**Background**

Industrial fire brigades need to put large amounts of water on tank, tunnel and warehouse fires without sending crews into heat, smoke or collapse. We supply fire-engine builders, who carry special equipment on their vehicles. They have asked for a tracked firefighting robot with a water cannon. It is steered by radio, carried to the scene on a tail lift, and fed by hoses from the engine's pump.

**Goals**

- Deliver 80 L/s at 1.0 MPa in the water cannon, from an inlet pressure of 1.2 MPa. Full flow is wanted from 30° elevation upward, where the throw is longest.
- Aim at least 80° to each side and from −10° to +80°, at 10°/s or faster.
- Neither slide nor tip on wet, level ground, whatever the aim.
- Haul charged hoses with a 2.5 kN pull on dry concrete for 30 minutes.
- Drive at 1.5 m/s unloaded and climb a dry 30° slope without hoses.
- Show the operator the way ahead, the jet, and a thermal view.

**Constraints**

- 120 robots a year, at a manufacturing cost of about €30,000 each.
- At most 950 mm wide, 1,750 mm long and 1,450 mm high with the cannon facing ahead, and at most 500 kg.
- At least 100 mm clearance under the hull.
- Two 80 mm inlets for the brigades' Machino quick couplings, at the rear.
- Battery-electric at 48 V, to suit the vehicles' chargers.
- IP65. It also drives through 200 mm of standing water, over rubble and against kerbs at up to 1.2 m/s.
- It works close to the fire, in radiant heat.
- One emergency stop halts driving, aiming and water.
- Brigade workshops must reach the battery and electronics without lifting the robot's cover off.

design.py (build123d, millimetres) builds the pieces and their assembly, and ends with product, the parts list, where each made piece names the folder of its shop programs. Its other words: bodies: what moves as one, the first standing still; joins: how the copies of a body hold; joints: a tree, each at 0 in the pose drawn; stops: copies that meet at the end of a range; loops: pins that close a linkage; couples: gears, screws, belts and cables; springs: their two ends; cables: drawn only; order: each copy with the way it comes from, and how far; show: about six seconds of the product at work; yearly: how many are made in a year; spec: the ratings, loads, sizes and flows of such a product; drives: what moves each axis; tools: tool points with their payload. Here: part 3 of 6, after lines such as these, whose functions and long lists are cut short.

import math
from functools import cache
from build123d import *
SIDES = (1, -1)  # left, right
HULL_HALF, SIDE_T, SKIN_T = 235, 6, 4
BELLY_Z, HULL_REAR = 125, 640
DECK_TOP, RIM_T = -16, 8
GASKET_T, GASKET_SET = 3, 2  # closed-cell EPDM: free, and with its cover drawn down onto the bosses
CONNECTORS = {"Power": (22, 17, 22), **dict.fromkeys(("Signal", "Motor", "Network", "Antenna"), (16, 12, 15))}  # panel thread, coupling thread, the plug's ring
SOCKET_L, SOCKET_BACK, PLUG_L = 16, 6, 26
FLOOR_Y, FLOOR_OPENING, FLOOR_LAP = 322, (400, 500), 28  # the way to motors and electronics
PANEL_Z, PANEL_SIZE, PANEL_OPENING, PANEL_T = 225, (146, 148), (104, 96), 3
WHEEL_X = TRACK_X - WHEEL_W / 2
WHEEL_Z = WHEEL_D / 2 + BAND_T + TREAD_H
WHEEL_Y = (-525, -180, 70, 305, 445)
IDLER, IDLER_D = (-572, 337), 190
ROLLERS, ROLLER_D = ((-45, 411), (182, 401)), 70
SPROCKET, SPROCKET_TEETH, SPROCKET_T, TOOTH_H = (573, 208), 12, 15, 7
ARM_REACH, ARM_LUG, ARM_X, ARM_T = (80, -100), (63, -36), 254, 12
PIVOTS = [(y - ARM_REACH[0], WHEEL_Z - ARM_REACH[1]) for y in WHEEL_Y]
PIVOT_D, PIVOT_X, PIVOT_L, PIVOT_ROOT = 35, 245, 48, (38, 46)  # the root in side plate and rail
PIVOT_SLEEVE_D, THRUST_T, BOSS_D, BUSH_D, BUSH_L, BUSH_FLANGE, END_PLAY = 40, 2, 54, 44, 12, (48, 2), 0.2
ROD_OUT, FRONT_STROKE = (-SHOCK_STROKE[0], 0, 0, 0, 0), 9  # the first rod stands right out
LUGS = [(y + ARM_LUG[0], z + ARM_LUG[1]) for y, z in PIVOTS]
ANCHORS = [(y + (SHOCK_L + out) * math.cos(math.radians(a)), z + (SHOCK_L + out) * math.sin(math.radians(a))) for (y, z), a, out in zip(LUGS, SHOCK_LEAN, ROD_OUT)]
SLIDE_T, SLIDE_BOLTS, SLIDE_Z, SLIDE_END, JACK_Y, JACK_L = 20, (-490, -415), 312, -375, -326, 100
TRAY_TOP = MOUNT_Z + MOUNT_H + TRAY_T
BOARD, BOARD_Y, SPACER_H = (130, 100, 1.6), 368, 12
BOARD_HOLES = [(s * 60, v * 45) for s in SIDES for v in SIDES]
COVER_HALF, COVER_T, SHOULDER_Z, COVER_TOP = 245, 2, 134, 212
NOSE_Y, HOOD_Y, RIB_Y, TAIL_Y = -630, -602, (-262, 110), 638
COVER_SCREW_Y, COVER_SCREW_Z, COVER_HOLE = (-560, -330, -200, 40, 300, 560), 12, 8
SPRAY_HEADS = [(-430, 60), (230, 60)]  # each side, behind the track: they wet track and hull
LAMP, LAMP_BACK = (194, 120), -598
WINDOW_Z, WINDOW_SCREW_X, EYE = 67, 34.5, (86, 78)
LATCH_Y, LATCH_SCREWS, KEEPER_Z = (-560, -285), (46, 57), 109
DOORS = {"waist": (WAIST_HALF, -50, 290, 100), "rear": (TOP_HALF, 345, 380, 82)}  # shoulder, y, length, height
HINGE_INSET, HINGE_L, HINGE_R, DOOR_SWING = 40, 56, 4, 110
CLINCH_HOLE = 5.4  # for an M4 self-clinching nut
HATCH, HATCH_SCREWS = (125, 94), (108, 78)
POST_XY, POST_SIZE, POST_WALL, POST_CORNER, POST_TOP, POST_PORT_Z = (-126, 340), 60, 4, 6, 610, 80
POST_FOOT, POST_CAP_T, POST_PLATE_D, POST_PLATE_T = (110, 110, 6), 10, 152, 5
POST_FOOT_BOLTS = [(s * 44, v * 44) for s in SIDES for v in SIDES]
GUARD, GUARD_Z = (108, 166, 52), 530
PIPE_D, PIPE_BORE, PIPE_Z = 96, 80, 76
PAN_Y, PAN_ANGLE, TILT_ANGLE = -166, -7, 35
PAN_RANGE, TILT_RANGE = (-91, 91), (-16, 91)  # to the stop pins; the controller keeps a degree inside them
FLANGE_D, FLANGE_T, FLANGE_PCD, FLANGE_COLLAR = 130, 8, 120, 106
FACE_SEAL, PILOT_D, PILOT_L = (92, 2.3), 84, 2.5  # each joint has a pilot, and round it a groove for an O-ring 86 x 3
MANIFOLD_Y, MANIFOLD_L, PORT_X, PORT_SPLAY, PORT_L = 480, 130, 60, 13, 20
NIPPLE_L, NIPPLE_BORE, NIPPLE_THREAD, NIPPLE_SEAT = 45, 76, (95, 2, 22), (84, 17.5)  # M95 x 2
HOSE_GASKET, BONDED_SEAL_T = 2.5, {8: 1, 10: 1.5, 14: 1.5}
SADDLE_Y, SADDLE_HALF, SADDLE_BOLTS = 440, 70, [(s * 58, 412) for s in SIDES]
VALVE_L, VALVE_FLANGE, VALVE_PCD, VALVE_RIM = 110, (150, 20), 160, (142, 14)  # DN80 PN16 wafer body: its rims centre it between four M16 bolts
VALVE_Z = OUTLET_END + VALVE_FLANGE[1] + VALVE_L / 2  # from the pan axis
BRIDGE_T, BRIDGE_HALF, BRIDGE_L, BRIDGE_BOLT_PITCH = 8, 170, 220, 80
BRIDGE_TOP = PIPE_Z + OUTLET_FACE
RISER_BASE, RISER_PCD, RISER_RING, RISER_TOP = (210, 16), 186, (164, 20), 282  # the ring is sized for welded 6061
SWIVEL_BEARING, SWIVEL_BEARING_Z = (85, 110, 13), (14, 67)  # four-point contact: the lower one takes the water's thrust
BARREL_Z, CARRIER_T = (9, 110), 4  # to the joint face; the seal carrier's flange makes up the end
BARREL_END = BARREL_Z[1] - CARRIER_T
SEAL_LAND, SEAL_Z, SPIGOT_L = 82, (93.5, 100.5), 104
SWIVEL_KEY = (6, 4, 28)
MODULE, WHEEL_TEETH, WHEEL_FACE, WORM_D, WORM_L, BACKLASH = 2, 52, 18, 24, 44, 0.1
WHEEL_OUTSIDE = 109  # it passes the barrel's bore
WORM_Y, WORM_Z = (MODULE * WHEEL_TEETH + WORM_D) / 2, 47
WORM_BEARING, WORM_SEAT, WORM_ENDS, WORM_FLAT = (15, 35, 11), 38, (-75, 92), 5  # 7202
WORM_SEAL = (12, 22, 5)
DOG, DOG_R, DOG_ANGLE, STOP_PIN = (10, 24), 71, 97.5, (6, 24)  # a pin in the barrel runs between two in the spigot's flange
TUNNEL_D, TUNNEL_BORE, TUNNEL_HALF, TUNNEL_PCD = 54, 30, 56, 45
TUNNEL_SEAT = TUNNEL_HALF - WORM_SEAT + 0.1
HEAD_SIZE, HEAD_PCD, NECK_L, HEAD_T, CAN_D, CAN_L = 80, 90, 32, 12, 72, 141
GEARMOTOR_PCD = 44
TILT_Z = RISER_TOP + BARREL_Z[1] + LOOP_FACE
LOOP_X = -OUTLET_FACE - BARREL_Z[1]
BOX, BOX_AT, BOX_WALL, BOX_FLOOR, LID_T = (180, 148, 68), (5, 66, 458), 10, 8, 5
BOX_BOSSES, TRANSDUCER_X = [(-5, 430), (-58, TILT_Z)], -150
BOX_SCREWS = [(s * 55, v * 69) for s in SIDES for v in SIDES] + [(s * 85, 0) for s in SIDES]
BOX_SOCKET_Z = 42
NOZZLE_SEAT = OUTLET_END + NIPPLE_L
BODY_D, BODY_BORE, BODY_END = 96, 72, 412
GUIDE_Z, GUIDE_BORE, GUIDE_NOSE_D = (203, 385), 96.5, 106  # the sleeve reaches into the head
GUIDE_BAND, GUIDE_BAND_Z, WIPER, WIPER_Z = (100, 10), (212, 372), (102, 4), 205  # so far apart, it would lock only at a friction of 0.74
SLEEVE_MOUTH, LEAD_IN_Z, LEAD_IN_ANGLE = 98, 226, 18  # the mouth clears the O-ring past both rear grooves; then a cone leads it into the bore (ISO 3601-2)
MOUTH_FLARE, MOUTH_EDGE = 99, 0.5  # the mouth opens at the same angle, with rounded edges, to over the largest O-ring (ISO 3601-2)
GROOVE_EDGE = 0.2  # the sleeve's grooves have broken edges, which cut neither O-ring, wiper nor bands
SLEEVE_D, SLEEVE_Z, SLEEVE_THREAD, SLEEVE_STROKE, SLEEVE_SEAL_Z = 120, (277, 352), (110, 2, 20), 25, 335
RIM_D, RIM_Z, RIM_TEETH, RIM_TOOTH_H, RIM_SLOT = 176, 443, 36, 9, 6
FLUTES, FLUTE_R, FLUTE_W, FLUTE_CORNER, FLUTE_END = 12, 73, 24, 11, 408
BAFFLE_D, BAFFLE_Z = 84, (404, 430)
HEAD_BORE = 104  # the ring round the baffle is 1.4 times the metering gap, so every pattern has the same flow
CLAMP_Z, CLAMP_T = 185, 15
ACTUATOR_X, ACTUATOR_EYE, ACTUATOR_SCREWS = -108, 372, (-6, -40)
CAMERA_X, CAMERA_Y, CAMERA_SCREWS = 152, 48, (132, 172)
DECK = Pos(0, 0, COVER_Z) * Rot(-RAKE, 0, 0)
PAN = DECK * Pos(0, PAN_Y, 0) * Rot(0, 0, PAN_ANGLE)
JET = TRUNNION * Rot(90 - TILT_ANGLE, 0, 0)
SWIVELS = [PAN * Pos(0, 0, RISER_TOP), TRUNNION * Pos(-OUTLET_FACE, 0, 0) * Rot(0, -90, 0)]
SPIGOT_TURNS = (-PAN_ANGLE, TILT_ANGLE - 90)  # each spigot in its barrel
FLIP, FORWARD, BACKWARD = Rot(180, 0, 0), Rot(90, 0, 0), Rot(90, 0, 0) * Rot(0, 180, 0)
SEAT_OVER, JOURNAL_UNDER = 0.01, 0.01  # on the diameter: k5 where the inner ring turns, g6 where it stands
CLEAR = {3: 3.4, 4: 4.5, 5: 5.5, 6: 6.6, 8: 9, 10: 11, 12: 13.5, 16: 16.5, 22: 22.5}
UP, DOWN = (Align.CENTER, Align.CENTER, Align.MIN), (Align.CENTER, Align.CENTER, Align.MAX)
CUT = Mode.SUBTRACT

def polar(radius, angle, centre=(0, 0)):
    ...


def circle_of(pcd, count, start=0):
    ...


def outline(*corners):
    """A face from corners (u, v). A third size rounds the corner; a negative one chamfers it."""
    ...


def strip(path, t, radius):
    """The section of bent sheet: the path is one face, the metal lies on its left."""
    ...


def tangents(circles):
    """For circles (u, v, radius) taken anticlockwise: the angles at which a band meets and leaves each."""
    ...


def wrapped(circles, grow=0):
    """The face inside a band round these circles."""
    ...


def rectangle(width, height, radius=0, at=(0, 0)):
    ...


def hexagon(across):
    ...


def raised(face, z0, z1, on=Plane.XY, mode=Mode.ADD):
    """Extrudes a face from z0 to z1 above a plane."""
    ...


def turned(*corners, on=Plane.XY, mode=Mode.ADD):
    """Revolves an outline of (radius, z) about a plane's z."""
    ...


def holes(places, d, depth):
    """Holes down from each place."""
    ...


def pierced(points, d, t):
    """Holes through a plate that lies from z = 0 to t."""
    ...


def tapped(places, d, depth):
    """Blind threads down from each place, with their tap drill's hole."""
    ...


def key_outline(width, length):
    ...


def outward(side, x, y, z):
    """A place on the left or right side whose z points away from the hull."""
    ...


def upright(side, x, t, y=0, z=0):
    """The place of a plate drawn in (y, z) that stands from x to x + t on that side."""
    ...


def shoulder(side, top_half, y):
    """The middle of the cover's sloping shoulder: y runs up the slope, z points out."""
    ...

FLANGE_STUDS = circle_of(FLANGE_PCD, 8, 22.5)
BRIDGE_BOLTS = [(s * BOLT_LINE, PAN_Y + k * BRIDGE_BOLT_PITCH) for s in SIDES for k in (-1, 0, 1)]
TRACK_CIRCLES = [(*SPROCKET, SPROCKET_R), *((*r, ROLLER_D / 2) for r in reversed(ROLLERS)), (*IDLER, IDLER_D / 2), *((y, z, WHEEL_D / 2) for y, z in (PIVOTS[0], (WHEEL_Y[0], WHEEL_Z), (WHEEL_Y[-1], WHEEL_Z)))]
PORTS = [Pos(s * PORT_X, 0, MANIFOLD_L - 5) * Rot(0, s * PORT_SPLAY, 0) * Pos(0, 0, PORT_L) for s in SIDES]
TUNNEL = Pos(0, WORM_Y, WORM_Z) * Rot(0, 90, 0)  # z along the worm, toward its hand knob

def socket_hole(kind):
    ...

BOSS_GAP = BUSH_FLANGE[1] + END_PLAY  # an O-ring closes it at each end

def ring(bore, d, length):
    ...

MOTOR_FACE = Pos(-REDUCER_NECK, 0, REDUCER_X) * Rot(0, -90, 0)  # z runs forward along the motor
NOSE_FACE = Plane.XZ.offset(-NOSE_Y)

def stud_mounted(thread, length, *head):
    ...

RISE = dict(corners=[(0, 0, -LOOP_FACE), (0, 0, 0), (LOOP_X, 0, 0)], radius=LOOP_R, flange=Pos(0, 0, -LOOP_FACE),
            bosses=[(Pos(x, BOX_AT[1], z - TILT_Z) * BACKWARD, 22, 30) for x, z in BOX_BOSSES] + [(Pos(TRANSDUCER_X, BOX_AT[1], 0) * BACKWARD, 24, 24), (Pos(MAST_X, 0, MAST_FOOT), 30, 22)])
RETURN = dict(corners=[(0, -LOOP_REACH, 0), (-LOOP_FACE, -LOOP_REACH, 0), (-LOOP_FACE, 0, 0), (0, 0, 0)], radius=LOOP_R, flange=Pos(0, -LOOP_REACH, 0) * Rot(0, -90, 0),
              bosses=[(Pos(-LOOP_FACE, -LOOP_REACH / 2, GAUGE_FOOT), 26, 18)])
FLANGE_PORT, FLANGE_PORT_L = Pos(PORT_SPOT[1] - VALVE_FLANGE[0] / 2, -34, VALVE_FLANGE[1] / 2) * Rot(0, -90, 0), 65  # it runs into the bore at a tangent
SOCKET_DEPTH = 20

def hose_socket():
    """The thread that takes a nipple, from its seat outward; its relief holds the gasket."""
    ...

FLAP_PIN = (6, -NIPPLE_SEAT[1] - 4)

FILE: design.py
def make_check_valve_seat():
    with BuildPart() as seat:
        turned((32, -NIPPLE_SEAT[1]), (NIPPLE_SEAT[0] / 2 - 0.05, -NIPPLE_SEAT[1]), (NIPPLE_SEAT[0] / 2 - 0.05, HOSE_GASKET), (34, HOSE_GASKET))
        raised(rectangle(10, 70), -NIPPLE_SEAT[1], -4)
        for s in SIDES:
            raised(rectangle(20, 3, at=(0, s * 34.5)), FLAP_PIN[1] - 4, -NIPPLE_SEAT[1])
            with Locations((s * FLAP_PIN[0], 0, FLAP_PIN[1])):
                Cylinder(1.5, 68, rotation=(90, 0, 0))
    return seat.part


def make_check_valve_flap():
    with BuildPart() as flap:
        Cylinder(33.5, 2, align=UP)
        split(bisect_by=Plane.YZ.offset(FLAP_PIN[0]))
        with Locations((FLAP_PIN[0], 0, -2)):
            Cylinder(3.9, 62, rotation=(90, 0, 0))
            Cylinder(1.54, 70, rotation=(90, 0, 0), mode=CUT)
    return flap.part


DRAIN_BARB = Pos(0, 16, 15) * BACKWARD


def drain_cock(thread, length):
    """Its ball comes off the seat when the pressure is gone, and a hose leads the water overboard."""
    with BuildPart() as cock:
        add(stud_mounted(thread, length, (9, 0), (9, 23, 3), (0, 23)))
        raised(hexagon(19), 0, 6)
        turned((0, -10), (4, -10), (4, 0), (0, 0), on=DRAIN_BARB)
    return cock.part


def make_drain_cock():  # on the manifold
    return drain_cock(14, 12)


def make_monitor_drain():  # behind the valve
    return drain_cock(10, 9)


def make_pipe_saddle():
    with BuildPart() as saddle:
        raised(strip([(SADDLE_BOLTS[0][1] - 18, DECK_TOP), (SADDLE_Y + 5, DECK_TOP), (SADDLE_Y + 5, PIPE_Z + 64)], 5, 7), -SADDLE_HALF, SADDLE_HALF, Plane.YZ)
        face = Pos(0, SADDLE_Y + 5, PIPE_Z) * BACKWARD
        raised(rectangle(160, 70, at=(0, 35)) - rectangle(2 * SADDLE_HALF, 128, 40), -5, 0, face, CUT)
        holes([face], PIPE_D + 0.2, 5)
        holes([(*p, DECK_TOP + 5) for p in SADDLE_BOLTS], CLEAR[8], 5)
    return saddle.part


RISER_BOLTS = circle_of(RISER_PCD, 8, 22.5)


def make_monitor_bridge():
    inner, under = BRIDGE_HALF - BRIDGE_T, BRIDGE_TOP - BRIDGE_T
    with BuildPart() as bridge:
        raised(strip([(-HULL_HALF + 2, DECK_TOP), (-inner, DECK_TOP), (-inner, under), (inner, under), (inner, DECK_TOP), (HULL_HALF - 2, DECK_TOP)], BRIDGE_T, 18), -BRIDGE_L / 2, BRIDGE_L / 2, Plane.XZ)
        holes([(0, 0, BRIDGE_TOP)], FLANGE_D + 4, BRIDGE_T)
        holes([(*p, BRIDGE_TOP) for p in RISER_BOLTS], 8, BRIDGE_T)
        holes([(x, y - PAN_Y, DECK_TOP + BRIDGE_T) for x, y in BRIDGE_BOLTS], CLEAR[8], BRIDGE_T)
    return bridge.part


PILOT_R = PILOT_D / 2 - 0.05


def pilot():
    """From the bore out to the joint face at z = 0; the pilot points down."""
    return [(NIPPLE_BORE / 2, -PILOT_L), (PILOT_R, -PILOT_L, -0.5), (PILOT_R, 0)]


def seal_groove(face=Plane.XY):
    turned((PILOT_R, 0), (FACE_SEAL[0] / 2, 0), (FACE_SEAL[0] / 2, FACE_SEAL[1]), (PILOT_R, FACE_SEAL[1]), on=face, mode=CUT)


def riser_base_blank():
    d, t = RISER_BASE
    with BuildPart() as blank:
        turned(*pilot(), (d / 2, 0, -1), (d / 2, t, -1), (NIPPLE_BORE / 2, t))
    return blank.part


def make_riser_base():
    with BuildPart() as base:
        add(riser_base_blank())
        seal_groove()
        pierced(RISER_BOLTS, CLEAR[8], RISER_BASE[1])
        pierced(FLANGE_STUDS, 5, RISER_BASE[1])
    return base.part


def make_riser():
    return ring(PIPE_BORE, PIPE_D, RISER_TOP - RISER_RING[1] - BRIDGE_TOP - RISER_BASE[1])


def make_riser_ring():
    with BuildPart() as plate:
        add(ring(PIPE_BORE, *RISER_RING))
        holes([(0, 0, RISER_RING[1])], PILOT_D, PILOT_L + 0.5)
        pierced(FLANGE_STUDS, CLEAR[5], RISER_RING[1])
    return plate.part


# ---------------------------------------------------------------- swivel

TUNNEL_SCREWS = circle_of(TUNNEL_PCD, 4, 45)
TUNNEL_ENDS = [TUNNEL * Pos(0, 0, TUNNEL_HALF), TUNNEL * FLIP * Pos(0, 0, TUNNEL_HALF)]  # knob, motor
NUT_Z = SWIVEL_BEARING_Z[1] + SWIVEL_BEARING[2]
NUT_T = 8
BARREL_LIP, STUD_DEPTH = 103, 18
BARREL_NIPPLE = Pos(0, -FLANGE_D / 2, WORM_Z + 5) * FORWARD
WEEP, WEEP_D = Pos(-FLANGE_D / 2, 0, sum(SEAL_Z) / 2) * Rot(0, -90, 0), (3, 2)  # what passes the first seal runs out here, not into the gears
DOG_SEAT = Pos(*polar(DOG_R, DOG_ANGLE), BARREL_Z[0]) * FLIP


def stop_pins(*turns):
    """On the spigot's rim: where the dog arrives at these two turns of the spigot."""
    aside = math.degrees(math.asin((DOG[0] + STOP_PIN[0] + 0.08) / 2 / DOG_R))
    return [Rot(0, 0, DOG_ANGLE - turn + math.copysign(aside, sum(turns) / 2 - turn)) * Pos(FLANGE_D / 2, 0, FLANGE_T / 2) * Rot(0, 90, 0) for turn in turns]


STOP_SEATS = [stop_pins(*(-a for a in PAN_RANGE)), stop_pins(*(a - 90 for a in TILT_RANGE))]


def barrel_body(start, end, half):
    """The barrel with its worm tunnel, which swells toward the middle for draft."""
    with BuildPart() as body:
        turned((0, start), (FLANGE_D / 2, start), (FLANGE_D / 2, end), (0, end), on=Rot(0, 0, -90))
        turned((0, -half), (TUNNEL_D / 2, -half), (TUNNEL_D / 2 + 1.5, 0), (TUNNEL_D / 2, half), (0, half), on=TUNNEL * Rot(0, 0, -90))
        fillet(body.edges().filter_by(GeomType.BSPLINE), 2.5)
    return body.part


def dog_rib():
    """Under the tunnel, with draft along it."""
    turned((0, -22), (12.5, -22), (13.5, 0), (12.5, 22), (0, 22), on=Pos(0, 70, BARREL_Z[0] + 12) * Rot(0, 90, 0) * Rot(0, 0, 180))


def barrel_bore():
    start, end, seat = BARREL_Z[0], BARREL_END, SWIVEL_BEARING[1] / 2
    turned((0, start), (BARREL_LIP / 2, start), (BARREL_LIP / 2, SWIVEL_BEARING_Z[0]), (seat, SWIVEL_BEARING_Z[0]), (seat, end - 0.5), (seat + 0.5, end), (0, end), on=Rot(0, 0, -90), mode=CUT)


def make_barrel():
    with BuildPart() as barrel:
        add(barrel_body(BARREL_Z[0], BARREL_END, TUNNEL_HALF))
        dog_rib()
        split(bisect_by=Plane.XY.offset(BARREL_Z[0]))
        barrel_bore()
        holes(TUNNEL_ENDS[:1], TUNNEL_BORE, 2 * TUNNEL_HALF)
        holes(TUNNEL_ENDS, WORM_BEARING[1], TUNNEL_SEAT)
        tapped([(*p, BARREL_END) for p in FLANGE_STUDS], 5, STUD_DEPTH)
        tapped([face * Pos(*p) for face in TUNNEL_ENDS for p in TUNNEL_SCREWS], 4, 10)
        holes([DOG_SEAT], DOG[0], DOG[1] - 7)
        holes([BARREL_NIPPLE], 6, 11)
        holes([WEEP], WEEP_D[0], 11)
    return barrel.part


SPIGOT_KEYWAY = SWIVEL_BEARING[0] / 2 - 2


def spigot_blank():
    seat, land = SWIVEL_BEARING[0] / 2, SEAL_LAND / 2
    with BuildPart() as blank:
        turned(*pilot(), (FLANGE_D / 2, 0, -0.5), (FLANGE_D / 2, FLANGE_T, -0.5), (46, FLANGE_T), (46, SWIVEL_BEARING_Z[0]), (seat, SWIVEL_BEARING_Z[0]),
               (seat, NUT_Z + NUT_T, -1), (land, NUT_Z + NUT_T), (land, SPIGOT_L - 2), (land - 0.8, SPIGOT_L), (NIPPLE_BORE / 2, SPIGOT_L))
    return blank.part


def make_spigot():  # it has the holes for the stop pins of both axes
    with BuildPart() as spigot:
        add(spigot_blank())
        seal_groove()
        raised(key_outline(SWIVEL_KEY[0], SWIVEL_KEY[2]), SPIGOT_KEYWAY, SWIVEL_BEARING[0], Rot(0, 0, -90) * Plane.YZ.shift_origin((0, 0, WORM_Z)).location, CUT)
        pierced(FLANGE_STUDS, 5, FLANGE_T)
        holes([seat for seats in STOP_SEATS for seat in seats], STOP_PIN[0], STOP_PIN[1] / 2 + 1)
    return spigot.part


WORM_LEAD = math.pi * MODULE
WORM_ROOT, WORM_TIP = WORM_D / 2 - 1.25 * MODULE, WORM_D / 2 + MODULE


def wheel_gap(offset):
    """What the worm's thread sweeps out of the wheel as they roll together, so far above the wheel's middle."""
    pitch, reach = MODULE * WHEEL_TEETH / 2, WORM_TIP + 0.25 * MODULE

    def flank(r, side):
        angles = []
        for roll in (k / 200 for k in range(-80, 81)):
            across = WORM_Y - r * math.cos(roll)
            half = WORM_LEAD / 4 + BACKLASH - (math.hypot(across, offset) - WORM_D / 2) * math.tan(math.radians(20))
            if math.hypot(across, offset) < reach + 1e-6:
                angles.append(side * (roll - (r * math.sin(roll) - WORM_LEAD * math.atan2(offset, across) / math.tau) / pitch) + half / pitch)
        return Vector(*polar(r, 90 + side * math.degrees(max(angles))), WORM_Z + offset)

    root, top = WORM_Y - math.sqrt(reach ** 2 - offset ** 2), WHEEL_OUTSIDE / 2 + 0.5
    left, right = ([flank(r, side) for r in (root + 0.05, (root + top) / 2, top)] for side in SIDES)
    return Face(Wire([Edge.make_three_point_arc(*left), Edge.make_line(left[2], right[2]), Edge.make_three_point_arc(*right[::-1]), Edge.make_line(right[0], left[0])]))


WHEEL_KEYWAY = SPIGOT_KEYWAY + SWIVEL_KEY[1] + 0.2
WHEEL_HUB = (SWIVEL_BEARING_Z[0] + SWIVEL_BEARING[2], SWIVEL_BEARING_Z[1])


def make_worm_wheel():  # throated, so that the worm bears along a line: 270 MPa at 80 Nm
    bore, low, high = SWIVEL_BEARING[0] / 2 + 0.05, WORM_Z - WHEEL_FACE / 2, WORM_Z + WHEEL_FACE / 2  # it slides over the bearing seat
    with BuildPart() as gap:
        loft([wheel_gap(k * (WHEEL_FACE + 0.6) / 6) for k in range(-3, 4)])
    with BuildPart() as wheel:
        turned((bore, WHEEL_HUB[0], -0.5), (47.5, WHEEL_HUB[0], -0.5), (47.5, low), (WHEEL_OUTSIDE / 2, low), (WHEEL_OUTSIDE / 2, high), (47.5, high), (47.5, WHEEL_HUB[1], -0.5), (bore, WHEEL_HUB[1], -0.5))
        with Locations((0, 0, WORM_Z)):
            Torus(WORM_Y, WORM_D / 2 - MODULE, mode=CUT)
        add([Rot(0, 0, 360 * (k + 0.5) / WHEEL_TEETH) * gap.part for k in range(WHEEL_TEETH)], mode=CUT)
        raised(rectangle(SWIVEL_KEY[0], WHEEL_KEYWAY, at=(0, -WHEEL_KEYWAY / 2)), *WHEEL_HUB, mode=CUT)
    return wheel.part


WORM_FLATS = ((WORM_ENDS[0], WORM_ENDS[0] + 14), (WORM_ENDS[1] - 20, WORM_ENDS[1]))
WORM_JOURNAL = (WORM_BEARING[0] + SEAT_OVER, WORM_SEAT + WORM_BEARING[2] + 1)  # its diameter, and where it ends


def worm_blank():
    (start, end), journal, outer = WORM_ENDS, WORM_JOURNAL[0] / 2, WORM_JOURNAL[1]
    half = [(WORM_TIP, WORM_L / 2), (WORM_ROOT - 0.2, WORM_L / 2, 1), (WORM_ROOT - 0.2, WORM_SEAT), (journal, WORM_SEAT), (journal, outer, -0.5), (5.99, outer)]
    with BuildPart() as blank:
        turned((0, start), (5.99, start, -0.5), *((r, -z, *more) for r, z, *more in reversed(half)), *half, (5.99, end, -0.5), (0, end))
        tapped([(0, 0, end)], 5, 10)
    return blank.part


def make_worm():  # single start, right-handed, its flanks hardened and polished
    gap = lambda r: WORM_LEAD / 4 + (r - WORM_D / 2) * math.tan(math.radians(20))
    top = WORM_TIP + 0.5
    with BuildPart() as groove:
        sweep(Plane.XZ * outline((WORM_ROOT, -gap(WORM_ROOT)), (top, -gap(top)), (top, gap(top)), (WORM_ROOT, gap(WORM_ROOT))), Wire([Edge.make_helix(WORM_LEAD, WORM_LEAD, WORM_D / 2)]), is_frenet=True)
    with BuildPart() as worm:
        add(worm_blank())
        for turn in range(-4, 5):
            add(Pos(0, 0, (turn - 0.25) * WORM_LEAD) * Rot(0, 0, 180) * groove.part, mode=CUT)
        for z0, z1 in WORM_FLATS:
            raised(rectangle(4, 14, at=(WORM_FLAT + 2, 0)), z0, z1, mode=CUT)
    return worm.part


def make_swivel_nut():  # M85 x 1.5
    with BuildPart() as nut:
        turned((SWIVEL_BEARING[0] / 2, 0), (48.5, 0, -0.5), (48.5, NUT_T, -0.5), (SWIVEL_BEARING[0] / 2, NUT_T))
        holes([(*p, NUT_T) for p in circle_of(91.4, 4)], 3.1, 4)  # for a pin spanner
    return nut.part


SEAL_GROOVE = (SEAL_LAND + 5, 3.5)


CARRIER_FACE = Pos(0, 0, BARREL_Z[1]) * FLIP


def seal_carrier_blank():
    bore, end, r = SEAL_LAND / 2 + 0.1, BARREL_Z[1], SWIVEL_BEARING[1] / 2 - 0.05
    grooves = [p for z in SEAL_Z[::-1] for p in ((bore, z + SEAL_GROOVE[1] / 2), (SEAL_GROOVE[0] / 2, z + SEAL_GROOVE[1] / 2), (SEAL_GROOVE[0] / 2, z - SEAL_GROOVE[1] / 2), (bore, z - SEAL_GROOVE[1] / 2))]
    with BuildPart() as blank:
        turned((51, NUT_Z + 0.1), (r, NUT_Z + 0.1, -0.5), (r, BARREL_END), (FLANGE_D / 2, BARREL_END), (FLANGE_D / 2, end), *((x, end - z, *more) for x, z, *more in reversed(pilot())),
               (NIPPLE_BORE / 2, SPIGOT_L + 0.5), (bore, SPIGOT_L + 0.5), *grooves, (bore, NUT_Z + NUT_T + 1, -0.5), (51, NUT_Z + NUT_T + 1))
    return blank.part


def make_seal_carrier():  # the studs clamp its flange, so the groove's depth alone sets the face seal's squeeze
    with BuildPart() as carrier:
        add(seal_carrier_blank())
        seal_groove(CARRIER_FACE)
        holes([(*p, BARREL_Z[1]) for p in FLANGE_STUDS], CLEAR[5], CARRIER_T)
        holes([WEEP], WEEP_D[1], FLANGE_D / 2 - SEAL_LAND / 2 + 1)
    return carrier.part


def tunnel_spigot(bore):
    depth, r = TUNNEL_HALF - WORM_SEAT - WORM_BEARING[2] - 0.05, WORM_BEARING[1] / 2 - 0.025
    return [(bore / 2, -depth), (r, -depth, -0.5), (r, 0)]


CAP_H = 8


def make_worm_cap():
    with BuildPart() as cap:
        turned((6.15, 0), (14.5, 0), *tunnel_spigot(29), (TUNNEL_D / 2, 0), (TUNNEL_D / 2, CAP_H, -1), (WORM_SEAL[1] / 2, CAP_H, -0.5), (WORM_SEAL[1] / 2, CAP_H - WORM_SEAL[2]), (6.15, CAP_H - WORM_SEAL[2]))
        pierced(TUNNEL_SCREWS, CLEAR[4], CAP_H)
    return cap.part


def make_worm_seal():
    bore, d, width = WORM_SEAL
    with BuildPart() as seal:
        turned((bore / 2 - 0.2, 0), (d / 2 + 0.1, 0, -0.5), (d / 2 + 0.1, width), (bore / 2 - 0.2, width), (bore / 2 - 0.2, width - 1), (bore / 2 + 1.5, width - 2), (bore / 2 + 1.5, 1.5))
    return seal.part


HEAD_SCREWS = circle_of(HEAD_PCD, 4, 45)
HEAD_CORNER = 106


def squared(blank):
    add(blank)
    raised(rectangle(HEAD_SIZE, HEAD_SIZE), -NECK_L, CAN_L, mode=Mode.INTERSECT)


def motor_neck_blank():
    with BuildPart() as blank:
        turned(*tunnel_spigot(29), (TUNNEL_D / 2, 0), (TUNNEL_D / 2, NECK_L - 10), (HEAD_CORNER / 2, NECK_L - 10), (HEAD_CORNER / 2, NECK_L), (14.5, NECK_L))
    return blank.part


def make_motor_neck():
    with BuildPart() as neck:
        squared(motor_neck_blank())
        pierced(TUNNEL_SCREWS, CLEAR[4], NECK_L)
        holes([(*p, NECK_L) for p in TUNNEL_SCREWS], 7.5, 8)
        holes([(*p, NECK_L) for p in HEAD_SCREWS], 6, 10)
    return neck.part


CAN_SEAT, CAN_FLANGE = (68, 10), 8
GEARMOTOR_SCREWS = circle_of(GEARMOTOR_PCD, 4)


def motor_plate_blank():
    spigot, end = CAN_SEAT[0] / 2 - 0.05, HEAD_T + CAN_SEAT[1]
    with BuildPart() as blank:
        turned((16, 0), (HEAD_CORNER / 2, 0), (HEAD_CORNER / 2, HEAD_T), (spigot, HEAD_T), (spigot, end, -1), (30.5, end), (30.5, HEAD_T), (16, HEAD_T, -0.5))
    return blank.part


def make_motor_plate():
    with BuildPart() as plate:
        squared(motor_plate_blank())
        pierced(HEAD_SCREWS, CLEAR[6], HEAD_T)
        pierced(GEARMOTOR_SCREWS, CLEAR[5], HEAD_T)
        holes([Pos(*p) * FLIP for p in GEARMOTOR_SCREWS], 9.5, 6)
    return plate.part


CAN_SEAM = CAN_L - 24  # the joint line of its end cap, which is turned in one with it
CAN_GROMMET, GROMMET_HOLE = Pos(0, -CAN_D / 2, CAN_L - 14) * FORWARD, 17  # the motor's plug passes the hole before the can goes on
CAN_SCREW = Pos(0, CAN_D / 2, CAN_L - 12) * BACKWARD  # lets condensed water out
BRAKE_PIN = Pos(0, 27, 113) * BACKWARD  # pushed in, it opens the brake for the hand knob
BRAKE_SCREW = BRAKE_PIN * Pos(0, 0, CAN_D / 2 - 27)  # closes the can over the pin


def motor_can_blank():
    r, (seat, length) = CAN_D / 2, CAN_SEAT
    with BuildPart() as blank:
        turned((seat / 2, 0, -0.5), (HEAD_CORNER / 2, 0), (HEAD_CORNER / 2, CAN_FLANGE), (r, CAN_FLANGE), (r, CAN_SEAM), (r - 0.6, CAN_SEAM), (r - 0.6, CAN_SEAM + 1), (r, CAN_SEAM + 1),
               (r, CAN_L, 3), (0, CAN_L), (0, CAN_L - 4), (32, CAN_L - 4), (32, length + 3), (seat / 2, length + 1))
    return blank.part


def make_motor_can():  # it slips straight on, so the lead isn't twisted, and the head's four screws hold it
    with BuildPart() as can:
        squared(motor_can_blank())
        pierced(HEAD_SCREWS, CLEAR[6], CAN_FLANGE)
        holes([CAN_GROMMET], GROMMET_HOLE, 7)
        holes([CAN_SCREW, BRAKE_SCREW], 4, 6)
    return can.part


def make_gearmotor_case():  # planetary stage, motor, brake and encoder
    with BuildPart() as motor:
        turned((6.05, -3), (15.98, -3), (15.98, 0), (29, 0), (29, 40), (27, 40), (27, 122), (20, 122), (20, 134, -1), (0, 134), (0, 22), (9, 22), (9, 12), (6.05, 12))
        holes([Pos(*p) * FLIP for p in GEARMOTOR_SCREWS], 5, 10)
        holes([BRAKE_PIN], 3, 3)
    return motor.part


def make_gearmotor_shaft():
    with BuildPart() as shaft:
        turned((0, -23), (5.99, -23, -0.5), (5.99, 12.1), (8.9, 12.1), (8.9, 21.9), (0, 21.9))
        raised(rectangle(4, 14, at=(WORM_FLAT + 2, 0)), -23, -9, mode=CUT)
    return shaft.part


def flatted_bore(z0, z1):
    raised(Face(Wire.make_circle(6)) & rectangle(14, 14, at=(WORM_FLAT + 0.01 - 7, 0)), z0, z1, mode=CUT)


def make_worm_coupling():
    with BuildPart() as coupling:
        Cylinder(12.5, 30, align=UP)
        flatted_bore(0, 14)
        flatted_bore(16, 30)
    return coupling.part


def make_hand_knob():
    with BuildPart() as knob:
        turned((0, 0), (13, 0), (13, 10), (32, 12, 3), (32, 28, 5), (22, 28), (20, 24), (0, 24))
        with PolarLocations(37, 8):
            Cylinder(8, 30, align=UP, mode=CUT)
        flatted_bore(0, 20)
        pierced([(0, 0)], CLEAR[5], 24)
    return knob.part


def make_grommet():  # drawn without its slit
    r = GROMMET_HOLE / 2
    with BuildPart() as grommet:
        turned((3, -7.5), (r, -7.5), (r + 0.7, -5.4), (r, -5.4), (r, 0), (r + 2, 0), (r + 2, 2, 1), (3, 2))
    return grommet.part


def make_cable_bush():  # slit: it goes round the leads once their plugs are through
    with BuildPart() as bush:
        turned((9, -POST_PLATE_T - 8), (10.5, -POST_PLATE_T - 8), (11.02, -POST_PLATE_T - 5), (11.02, 0), (13, 0), (13, 2, 1), (9, 2))
    return bush.part


def make_pressure_gauge():
    dial = Pos(0, 0, 58) * FORWARD
    with BuildPart() as gauge:
        add(stud_mounted(14, 12, (6, 0), (6, 30), (0, 30)))
        raised(hexagon(17), 0, 10)
        turned((0, -12), (31, -12, 2), (31, 10), (34, 10), (34, 16, 2), (29, 16), (29, 13), (0, 13), on=dial)
        for k in range(11):
            raised(rectangle(6 - 2 * (k % 2), 0.8, at=(24 + k % 2, 0)), 12.7, 13, dial * Rot(0, 0, 225 - 27 * k), CUT)
        raised(wrapped([(0, 0, 2), (*polar(19, 225), 0.4)]), 13, 14, dial)  # pointer
    return gauge.part


# ---------------------------------------------------------------- junction box; z points to the rear

BOX_FIXINGS = [(BOX_AT[0] - x, z - BOX_AT[2]) for x, z in BOX_BOSSES]
BOX_UNDER = Pos(0, -BOX[1] / 2, BOX_SOCKET_Z) * FORWARD

BOX_LEADS = {"box": ("Power", Pos(-BOX[0] / 2, 16, BOX_SOCKET_Z) * Rot(0, -90, 0)), "transducer": ("Signal", Pos(BOX[0] / 2, -28, BOX_SOCKET_Z) * Rot(0, 90, 0)),  # the transducer's socket
             **{name: (kind, BOX_UNDER * Pos(30 * k - 35, 0)) for k, (name, kind) in enumerate((("pattern", "Motor"), ("weather", "Signal"), ("tilt", "Motor"), ("pan", "Motor")))}}


def box_room():
    return rectangle(BOX[0] - 2 * BOX_WALL, BOX[1] - 2 * BOX_WALL, 12)


def make_junction_box():
    with BuildPart() as box:
        raised(rectangle(*BOX[:2], 10), 0, BOX[2])
        raised(box_room(), BOX_FLOOR, BOX[2], mode=CUT)
        tapped([(*p, BOX[2]) for p in BOX_SCREWS], 5, 12)
        pierced(BOX_FIXINGS, CLEAR[8], BOX_FLOOR)
        tapped([(*p, BOX_FLOOR) for p in BOARD_HOLES], 3, 5)
        for kind, place in BOX_LEADS.values():
            holes([place], socket_hole(kind), BOX_WALL)
    return box.part


def make_box_gasket():
    with BuildPart() as seal:
        raised(rectangle(*BOX[:2], 10) - box_room(), 0, 1)
        pierced(BOX_SCREWS, CLEAR[5], 1)
    return seal.part


def make_box_lid():
    with BuildPart() as lid:
        raised(rectangle(*BOX[:2], 10), 0, LID_T)
        pierced(BOX_SCREWS, CLEAR[5], LID_T)
    return lid.part


# ---------------------------------------------------------------- nozzle

def make_nozzle_body():
    r, root, groove = BODY_D / 2, GUIDE_BORE / 2 - 2.4, SLEEVE_SEAL_Z
    with BuildPart() as body:
        turned(*((x, NOZZLE_SEAT + z) for x, z in hose_socket()), (56, NOZZLE_SEAT - SOCKET_DEPTH, -2), (56, CLAMP_Z, -1), (r, CLAMP_Z),
               (r, groove - 2), (root, groove - 2), (root, groove + 2), (r, groove + 2), (r, BODY_END, -1), (BODY_BORE / 2 + 5, BODY_END), (BODY_BORE / 2, BODY_END - 10), (BODY_BORE / 2, NOZZLE_SEAT + HOSE_GASKET))
    return body.part


def lead_in(bore):
    """The length of the cone between the sleeve's mouth and this bore."""
    return abs(SLEEVE_MOUTH - bore) / 2 / math.tan(math.radians(LEAD_IN_ANGLE))


def make_nozzle_sleeve():
    (start, end), (thread, _, length), (back, front), bore = SLEEVE_Z, SLEEVE_THREAD, GUIDE_Z, GUIDE_BORE / 2
    with BuildPart() as sleeve:
        turned((SLEEVE_MOUTH / 2, back + lead_in(MOUTH_FLARE), MOUTH_EDGE), (MOUTH_FLARE / 2, back, MOUTH_EDGE),
               (SLEEVE_D / 2 - 6, back, -1), (SLEEVE_D / 2 - 6, start), (SLEEVE_D / 2, start + 10), (SLEEVE_D / 2, start + 34), (SLEEVE_D / 2 + 5, start + 40), (SLEEVE_D / 2 + 5, end - length, -1),
               (thread / 2 - 1.5, end - length), (thread / 2 - 1.5, end - length + 4), (thread / 2, end - length + 4), (thread / 2, end, -1.3), (GUIDE_NOSE_D / 2, end), (GUIDE_NOSE_D / 2, front, -0.5), (bore, front, -0.5),
               (bore, LEAD_IN_Z + lead_in(GUIDE_BORE), 2), (SLEEVE_MOUTH / 2, LEAD_IN_Z))
        for (d, width), z in ((WIPER, WIPER_Z), *((GUIDE_BAND, z) for z in GUIDE_BAND_Z)):
            turned((0, z - 0.1), (d / 2, z - 0.1), (d / 2, z + width + 0.1), (0, z + width + 0.1), mode=CUT)
            chamfer(sleeve.edges(Select.LAST).filter_by(GeomType.CIRCLE).group_by(SortBy.RADIUS)[0], GROOVE_EDGE)
    return sleeve.part


def make_guide_band():  # cut from strip and curled into its groove; drawn without its gap
    (d, width), bore = GUIDE_BAND, BODY_D + 0.1
    with BuildPart() as band:  # its bevels let the O-ring through, whichever way round it lies
        turned((SLEEVE_MOUTH / 2, 0), (d / 2, 0), (d / 2, width), (SLEEVE_MOUTH / 2, width), (bore / 2, width - lead_in(bore)), (bore / 2, lead_in(bore)))
    return band.part


def make_wiper():
    with BuildPart() as wiper:
        turned((BODY_D / 2 - 0.3, 0), (WIPER[0] / 2, 0), (WIPER[0] / 2, WIPER[1]), (BODY_D / 2 + 0.4, WIPER[1]))
    return wiper.part


HEAD_LUG, ROD_SPACER_D = Pos(-79, 0, ACTUATOR_EYE) * Rot(0, -90, 0), 18
FLUTE_ANGLES = [180 / FLUTES + 360 * k / FLUTES for k in range(FLUTES)]


def nozzle_head_blank():
    (thread, _, length), end = SLEEVE_THREAD, SLEEVE_Z[1]
    bore, nose = HEAD_BORE / 2, GUIDE_NOSE_D / 2 + 0.1  # little wider than the seal, so that the water pushes the sleeve with only 500 N
    with BuildPart() as blank:
        turned((thread / 2, end - length), (67, end - length), (80, end + 6, 8), (RIM_D / 2 - 2, RIM_Z - 24), (RIM_D / 2, RIM_Z - 22), (RIM_D / 2, RIM_Z, 2), (68, RIM_Z), (68, RIM_Z - RIM_TOOTH_H - 1),
               (bore, BODY_END + 5), (bore, GUIDE_Z[1] + 0.5), (nose, GUIDE_Z[1] + 0.5), (nose, end + 5), (thread / 2, end + 5))
    return blank.part


def make_nozzle_head():
    with BuildPart() as head:
        add(nozzle_head_blank())
        with Locations((0, 0, RIM_Z)), PolarLocations(RIM_D / 2 - 10, RIM_TEETH):
            Box(26, RIM_SLOT, RIM_TOOTH_H, align=DOWN, mode=CUT)
        for angle in FLUTE_ANGLES:
            raised(rectangle(40, FLUTE_W, FLUTE_CORNER, (FLUTE_R + 20, 0)), SLEEVE_Z[0], FLUTE_END, Rot(0, 0, angle), CUT)
        holes([HEAD_LUG * Pos(0, 0, 8)], ROD_SPACER_D + 0.5, 8)
        tapped([HEAD_LUG], 8, 16)
    return head.part


SPIDER_D, SPIDER_T, SPIDER_ARM, SPIDER_WINDOW = NIPPLE_SEAT[0] - 0.2, NIPPLE_SEAT[1] + HOSE_GASKET, 7, (12, 36)


def spider_window():
    apex = (SPIDER_ARM / 2 / math.sin(math.radians(60)), 0)
    hub, rim = (Face(Wire.make_circle(r)) for r in SPIDER_WINDOW)
    window = ((rim - hub) & outline(apex, polar(80, -60, apex), (160, 0), polar(80, 60, apex))).face()
    corners = [v for v in window.vertices() if abs(v.Y) > 1]
    return window.fillet_2d(6, corners)


def make_spider():  # carries the water's pull on the baffle
    with BuildPart() as spider:
        add(ring(12.2, SPIDER_D, SPIDER_T))
        for k in range(3):
            raised(spider_window(), 0, SPIDER_T, Rot(0, 0, 120 * k), CUT)
    return spider.part


STEM_ENDS = (NOZZLE_SEAT - NIPPLE_SEAT[1] - 17, BAFFLE_Z[1] + 9)


def make_stem():
    start, end = STEM_ENDS
    with BuildPart() as stem:
        turned((0, start), (6, start, -1), (6, NOZZLE_SEAT + HOSE_GASKET), (9, NOZZLE_SEAT + HOSE_GASKET, -0.5), (9, BAFFLE_Z[0], -0.5), (6, BAFFLE_Z[0]), (6, end, -1), (0, end))
    return stem.part


def make_baffle():
    start, end = BAFFLE_Z
    with BuildPart() as baffle:
        turned((6.1, start), (12, start), (BAFFLE_D / 2, end - 7), (BAFFLE_D / 2, end, -1), (28, end), (28, end - 2), (6.1, end - 2))
    return baffle.part


CLAMP_BOLT = Pos(14, 64, CLAMP_T / 2) * Rot(0, 90, 0)


def make_camera_arm():  # a slit collar with a wing for the camera and one for the actuator
    with BuildPart() as arm:
        Cylinder(59, CLAMP_T, align=UP)
        raised(outline((40, -14), (192, -14, 6), (192, 12, 6), (40, 12)), 0, CLAMP_T)
        raised(outline((-40, 16), (ACTUATOR_X - 16, 10, 8), (ACTUATOR_X - 16, -54, 8), (ACTUATOR_X + 16, -54, 8), (-40, -24)), 0, CLAMP_T)
        raised(rectangle(28, 30, 3, (0, 58)), 0, CLAMP_T)
        pierced([(0, 0)], BODY_D + 0.3, CLAMP_T)
        raised(rectangle(3, 40, at=(0, 60)), 0, CLAMP_T, mode=CUT)
        pierced([(x, 0) for x in CAMERA_SCREWS] + [(ACTUATOR_X, y) for y in ACTUATOR_SCREWS], CLEAR[6], CLAMP_T)
        holes([CLAMP_BOLT], CLEAR[6], 14)
        holes([CLAMP_BOLT * Pos(0, 0, -14)], 6, 14)
    return arm.part


def make_actuator_case():  # from the face of the arm
    with BuildPart() as case:
        raised(wrapped([(0, -46, 21), (0, 0, 16)]), 0, 30)
        turned((0, 30), (20, 30), (20, 148, 3), (6, 148), (6, 150), (0, 150), on=Pos(0, -46))
        turned((0, 30), (13, 30), (13, 132, -1), (7.04, 132), (7.04, 124), (10, 124), (10, 124 - SLEEVE_STROKE - 10), (0, 124 - SLEEVE_STROKE - 10))
        holes([Pos(0, y) * FLIP for y in ACTUATOR_SCREWS], 6, 14)
    return case.part


def make_actuator_rod():
    eye, back = ACTUATOR_EYE - CLAMP_Z - CLAMP_T, 124 - SLEEVE_STROKE - 10
    with BuildPart() as rod:
        turned((0, back), (9.96, back), (9.96, back + 10), (7, back + 10), (7, eye - 6), (0, eye - 6))
        with Locations(Pos(0, 0, eye) * Rot(0, 90, 0)):
            Cylinder(10, 16)
            Cylinder(4.1, 16, mode=CUT)
    return rod.part


ROD_SPACER_L = HEAD_LUG.position.X - ACTUATOR_X - 8


def make_rod_spacer():
    return ring(CLEAR[8], ROD_SPACER_D, ROD_SPACER_L)


CAMERA_FRONT = 60


def make_jet_camera():  # from the back of the arm, on its axis
    with BuildPart() as camera:
        raised(rectangle(78, 66, 30), -70, CAMERA_FRONT)
        turned((0, -88), (24, -88, 5), (31, -70), (0, -70))
        raised((rectangle(88, 76, 35) - rectangle(76, 64, 29)) & rectangle(100, 44, at=(0, 24)), -76, CAMERA_FRONT + 34)  # sun shield
        raised(rectangle(100, 60, at=(0, 0)), 0, 60, Pos(0, 8, CAMERA_FRONT + 14) * Rot(38, 0, 0), CUT)
        raised(rectangle(66, 54, 25), CAMERA_FRONT - 3, CAMERA_FRONT, mode=CUT)
        for z in (-30, 20):  # the shield's screws
            turned((0, 0), (4, 0), (4, 2.5, 1.5), (1.5, 2.5), (1.5, 1), (0, 1), on=Pos(0, 38, z) * BACKWARD)
        raised(rectangle(58, 30, 5, (0, 3 - CAMERA_Y + 2)), -26, 0)
        holes([(x - CAMERA_X, -CAMERA_Y, 0) for x in CAMERA_SCREWS], 6, 14)
    return camera.part


def make_jet_camera_face():
    with BuildPart() as face:
        raised(rectangle(66, 54, 25), CAMERA_FRONT - 3, CAMERA_FRONT - 1)
        holes([(x, y, CAMERA_FRONT - 1) for x, y in ((-20, -4), (20, -4), (0, 14), (0, -8))], 13, 1)
    return face.part


# ---------------------------------------------------------------- standard parts

def shank(d, length):
    turned((0, -length), (d / 2, -length, -min(0.12 * d, 0.6)), (d / 2, 0), (0, 0))


@cache
def make_cap_screw(d, length):  # ISO 4762
    head, key = {3: (5.5, 2.5), 4: (7, 3), 5: (8.5, 4), 6: (10, 5), 8: (13, 6), 10: (16, 8)}[d]
    with BuildPart() as screw:
        turned((0, 0), (head / 2, 0), (head / 2, d, -0.1 * d), (0, d))
        raised(hexagon(key), 0.45 * d, d, mode=CUT)
        shank(d, length)
    return screw.part


@cache
def make_button_screw(d, length):  # ISO 7380
    head, key = {4: (7.6, 2.5), 5: (9.5, 3), 6: (10.5, 4), 8: (14, 5)}[d]
    with BuildPart() as screw:
        turned((0, 0), (head / 2, 0), (head / 2, 0.1 * d), (0.38 * head, 0.4 * d), (0.24 * head, 0.55 * d), (0, 0.55 * d))
        raised(hexagon(key), 0.22 * d, d, mode=CUT)
        shank(d, length)
    return screw.part


ACROSS_FLATS = {4: 7, 5: 8, 6: 10, 8: 13, 10: 16, 12: 18, 16: 24, 22: 27}


@cache
def make_hex_bolt(d, length):  # ISO 4017
    with BuildPart() as bolt:
        raised(hexagon(ACROSS_FLATS[d]), 0, {8: 5.3, 10: 6.4, 12: 7.5, 16: 10}[d])
        shank(d, length)
    return bolt.part


@cache
def make_stud(length):  # DIN 976 M5
    with BuildPart() as stud:
        turned((0, -length), (2.5, -length, -0.5), (2.5, 0, -0.5), (0, 0))
    return stud.part


@cache
def make_nut(d, height, crown=0):
    with BuildPart() as nut:
        raised(hexagon(ACROSS_FLATS[d]), 0, height)
        if crown:
            turned((0, height), (0.47 * ACROSS_FLATS[d], height), (0.4 * ACROSS_FLATS[d], crown), (0, crown))
        pierced([(0, 0)], d, max(height, crown))
    return nut.part


def make_flange_nut():  # DIN 6923 M5
    with BuildPart() as nut:
        raised(hexagon(ACROSS_FLATS[5]), 0, 5)
        turned((0, 0), (5.9, 0), (5.9, 1), (4, 1.7), (0, 1.7))
        pierced([(0, 0)], 5, 5)
    return nut.part


def make_weld_nut():  # DIN 929 M6
    with BuildPart() as nut:
        raised(hexagon(ACROSS_FLATS[6]), 0, 5)
        Cylinder(3.95, 0.75, align=DOWN)
        holes([(0, 0, 5)], 6, 6)
    return nut.part


def make_clinch_nut():
    with BuildPart() as nut:
        turned((2, -0.9), (CLINCH_HOLE / 2, -0.9), (CLINCH_HOLE / 2, 0), (3.95, 0), (3.95, 2), (2, 2))
    return nut.part


def make_weld_stud(d, length):  # ISO 13918, without the bead round its foot
    with BuildPart() as stud:
        turned((0, 0), (d / 2, 0), (d / 2, length, -0.5), (0, length))
    return stud.part


def make_dome_nut():  # DIN 1587 M12
    with BuildPart() as nut:
        raised(hexagon(18), 0, 9.6)
        turned((0, 9.6), (8.55, 9.6), (8.55, 24, 8.55), (0, 24))
        pierced([(0, 0)], 12, 14.4)
    return nut.part


SHOULDER_L = 16


def make_shoulder_screw():  # ISO 7379
    with BuildPart() as screw:
        turned((0, -16), (5, -16, -0.6), (5, 0), (5.99, 0), (5.99, SHOULDER_L), (9, SHOULDER_L), (9, SHOULDER_L + 9, -0.8), (0, SHOULDER_L + 9))
        raised(hexagon(6), SHOULDER_L + 4, SHOULDER_L + 9, mode=CUT)
    return screw.part


def make_pivot_bush():
    r, (flange, t) = BUSH_D / 2 + 0.02, BUSH_FLANGE  # r6 in an H7 bore
    with BuildPart() as bush:
        turned((PIVOT_SLEEVE_D / 2, -BUSH_L), (r, -BUSH_L, -0.5), (r, 0), (flange / 2, 0), (flange / 2, t), (PIVOT_SLEEVE_D / 2, t, -0.5))
    return bush.part


def make_grease_nipple():  # DIN 71412 A, M6
    with BuildPart() as nipple:
        turned((0, -4.5), (3, -4.5, -0.5), (3, 0), (3, 3), (2.2, 5), (3.25, 7.5, 1.5), (1.5, 10), (0, 10))
        raised(hexagon(7), 0, 3)
    return nipple.part


def make_dowel(d, length):  # as ISO 8734, but 0.03 over its reamed hole
    with BuildPart() as dowel:
        turned((0, 0), (d / 2 + 0.015, 0, -d / 10), (d / 2 + 0.015, length, -d / 10), (0, length))
    return dowel.part


def make_key(width, height, length):  # DIN 6885, form A
    with BuildPart() as key:
        raised(key_outline(width, length), 0, height)
    return key.part


def bearing_split(bore, d):
    return bore + 0.32 * (d - bore)


def make_inner_ring(bore, d, width):
    with BuildPart() as inner:
        turned((bore / 2, 0, -0.3), (bearing_split(bore, d) / 2, 0), (bearing_split(bore, d) / 2, width), (bore / 2, width, -0.3))
    return inner.part


def make_outer_ring(bore, d, width):  # with its balls and seals
    inner, land = bearing_split(bore, d) / 2 + 0.05, (bore + 0.72 * (d - bore)) / 2
    with BuildPart() as outer:
        turned((inner, 0.3), (land, 0.3), (land, 0), (d / 2, 0, -0.3), (d / 2, width, -0.3), (land, width), (land, width - 0.3), (inner, width - 0.3))
    return outer.part


@cache
def make_o_ring(bore, cord):
    with BuildPart() as seal:
        Torus((bore + cord) / 2, cord / 2)
    return seal.part


def make_panel_socket(kind):  # from the wall's inner face, which its O-ring seals; its contacts and key aren't drawn
    panel, coupling, _ = CONNECTORS[kind]
    with BuildPart() as socket:
        turned((0, -SOCKET_BACK), (panel / 2 - 2, -SOCKET_BACK), (panel / 2 - 2, -3), (panel / 2, -3), (panel / 2, SOCKET_L, -0.6), (0, SOCKET_L))
        raised(hexagon(panel + 3), -3, 0)
        holes([(0, 0, SOCKET_L)], coupling, 8)
    return socket.part


def make_lead_plug(kind):  # from its socket's mouth
    _, coupling, grip = CONNECTORS[kind]
    with BuildPart() as plug:
        turned((0, -7), (coupling / 2, -7, -0.5), (coupling / 2, 0), (grip / 2, 0), (grip / 2, 10, -0.8), (coupling / 2, 10), (coupling / 2, PLUG_L - 6), (coupling / 2 - 1.5, PLUG_L), (0, PLUG_L))
    return plug.part


# ---------------------------------------------------------------- where each copy stands; left before right, pan before tilt

def both(x, *points):
    return [outward(s, x, *p) for s in SIDES for p in points]


def plates(x, t, *points):
    return [upright(s, x, t, *p) for s in SIDES for p in points or [(0, 0)]]


def on(frames, *places):
    frames = [frames] if isinstance(frames, Location) else frames
    return [f * (p if isinstance(p, Location) else Pos(*p)) for f in frames for p in places]


def at_height(points, z):
    return [(*p, z) for p in points]


STATIONS = [(y, WHEEL_Z) for y in WHEEL_Y]
ROAD_HUBS = both(WHEEL_X, *STATIONS) + both(WHEEL_X, PIVOTS[0])
HUBS = ROAD_HUBS + both(WHEEL_X, IDLER)
ROLLER_HUBS = both(WHEEL_X, *ROLLERS)
ARM_BOSSES, PIVOT_END = both(PIVOT_X + THRUST_T + BOSS_GAP, *PIVOTS), PIVOT_X + PIVOT_L + THRUST_T
SHOCKS = [Location(Plane((s * (ARM_X + ARM_T + SHOULDER_L / 2), *anchor), (1, 0, 0), (0, lug[0] - anchor[0], lug[1] - anchor[1]))) for s in SIDES for anchor, lug in zip(ANCHORS, LUGS)]
RODS = [shock * Pos(0, 0, out) for shock, out in zip(SHOCKS, ROD_OUT * 2)]
FRONT_SHOCKS, MAIN_SHOCKS = SHOCKS[::5], SHOCKS[1:5] + SHOCKS[6:]
AXLES = both(0, SPROCKET)
REDUCERS = [AXLES[0], AXLES[1] * Rot(0, 0, 180)]
MOTORS = on(REDUCERS, MOTOR_FACE)
DRIVES = on(AXLES[0], Rot(0, 0, tangents(TRACK_CIRCLES)[0][0])) + on(AXLES[1], Rot(0, 0, 180 - tangents(TRACK_CIRCLES)[0][0]))
JACKS = [Pos(s * (HULL_HALF + 13), JACK_Y, SLIDE_Z) * BACKWARD for s in SIDES]
PANEL = Pos(0, HULL_REAR + GASKET_SET, PANEL_Z) * BACKWARD
FLOOR = Pos(0, FLOOR_Y, BELLY_Z - GASKET_SET) * FLIP
SLIDE_HOLES = [(y, SLIDE_Z) for y in SLIDE_BOLTS]
NOSE = DECK * NOSE_FACE.location
TAIL = DECK * Pos(0, TAIL_Y, 0) * BACKWARD
LAMPS = on(DECK, *(Pos(s * LAMP[0], LAMP_BACK, LAMP[1]) * FORWARD for s in SIDES))
SPRAYS = on(NOSE, EYE) + on(DECK, *both(COVER_HALF, *SPRAY_HEADS))
LATCHES = on(DECK, *both(COVER_HALF, *((y, SHOULDER_Z) for y in LATCH_Y)))
DOOR_SEATS = {name: on(DECK, *(shoulder(s, half, y) for s in SIDES)) for name, (half, y, *_) in DOORS.items()}
DOOR_AXES = [p for name, (*_, height) in DOORS.items() for p in on(DOOR_SEATS[name], (0, -height / 2 - HINGE_R, HINGE_R))]
HINGES = [p for k, axis in enumerate(DOOR_AXES) for p in on(axis, *((s * (list(DOORS.values())[k // 2][2] / 2 - HINGE_INSET), 0) for s in SIDES))]
DOOR_HOLES = [p for name, (*_, height) in DOORS.items() for p in on(DOOR_SEATS[name], (0, height / 2 - 7))]
LATCH_HOLES = on(LATCHES, *(Rot(-45, 0, 0) * Pos(0, v) for v in LATCH_SCREWS))
KEEPERS = on(LATCHES, (0, KEEPER_Z - SHOULDER_Z))
HATCH_HOLES = on(DECK, *((s * HATCH_SCREWS[0], PAN_Y + v * HATCH_SCREWS[1], COVER_TOP) for s in SIDES for v in SIDES))
COVER_HOLES = on(DECK, *both(COVER_HALF, *((y, COVER_SCREW_Z) for y in COVER_SCREW_Y)))
POST = DECK * Pos(*POST_XY, 0)
DECK_STUDS = on(POST, *at_height(POST_FOOT_BOLTS, DECK_TOP)) + on(DECK, *at_height(SADDLE_BOLTS, DECK_TOP))
DETECTOR = POST * Pos(0, POST_SIZE / 2, GUARD_Z) * BACKWARD
DOME = POST * Pos(0, 0, POST_TOP + POST_CAP_T + POST_PLATE_T)
RISER = DECK * Pos(0, PAN_Y, 0)
FOOT = DECK * Location(Plane((0, PAN_Y, PIPE_Z), (0, 0, -1), (0, 1, 0)))
VALVE = DECK * Pos(0, PAN_Y + VALVE_Z, PIPE_Z) * FORWARD  # z runs with the water
VALVE_FLANGES = on(VALVE, (0, 0, VALVE_L / 2), FLIP * Pos(0, 0, VALVE_L / 2))
MANIFOLD = DECK * Pos(0, MANIFOLD_Y, PIPE_Z) * BACKWARD
INLETS = on(on(MANIFOLD, *PORTS[::-1]), (0, 0, NIPPLE_L))
LOOP = PAN * Pos(0, 0, TILT_Z)
TAPPINGS = [VALVE_FLANGES[0] * FLANGE_PORT * Rot(0, 0, 90), VALVE_FLANGES[1] * FLANGE_PORT, LOOP * RISE["bosses"][2][0]]
JUNCTION = PAN * Pos(*BOX_AT) * BACKWARD
SPIGOTS = [swivel * Rot(0, 0, turn) for swivel, turn in zip(SWIVELS, SPIGOT_TURNS)]
WORMS = [swivel * TUNNEL * Rot(0, 0, WHEEL_TEETH * turn) for swivel, turn in zip(SWIVELS, SPIGOT_TURNS)]
KNOB_ENDS, NECKS = (on(SWIVELS, end) for end in TUNNEL_ENDS)
HEADS = on(NECKS, (0, 0, NECK_L))
GEARMOTORS = on(HEADS, Pos(0, 0, HEAD_T))
ACTUATOR = JET * Pos(ACTUATOR_X, 0, CLAMP_Z + CLAMP_T)
BOARD_SEATS = [Pos(0, BOARD_Y, TRAY_TOP), JUNCTION * Pos(0, 0, BOX_FLOOR)]
LOOP_FLANGES = on(SWIVELS, (0, 0, BARREL_Z[1]))  # joint faces; z points to the nuts
SPIGOT_FLANGES = on(SPIGOTS, FLIP)
FOOT_FLANGE = RISER * Pos(0, 0, BRIDGE_TOP) * FLIP
LID_SEAT = BOX[2] + 0.8
GAUGE_PORT = LOOP * Pos(LOOP_X, 0, 0) * RETURN["bosses"][0][0]
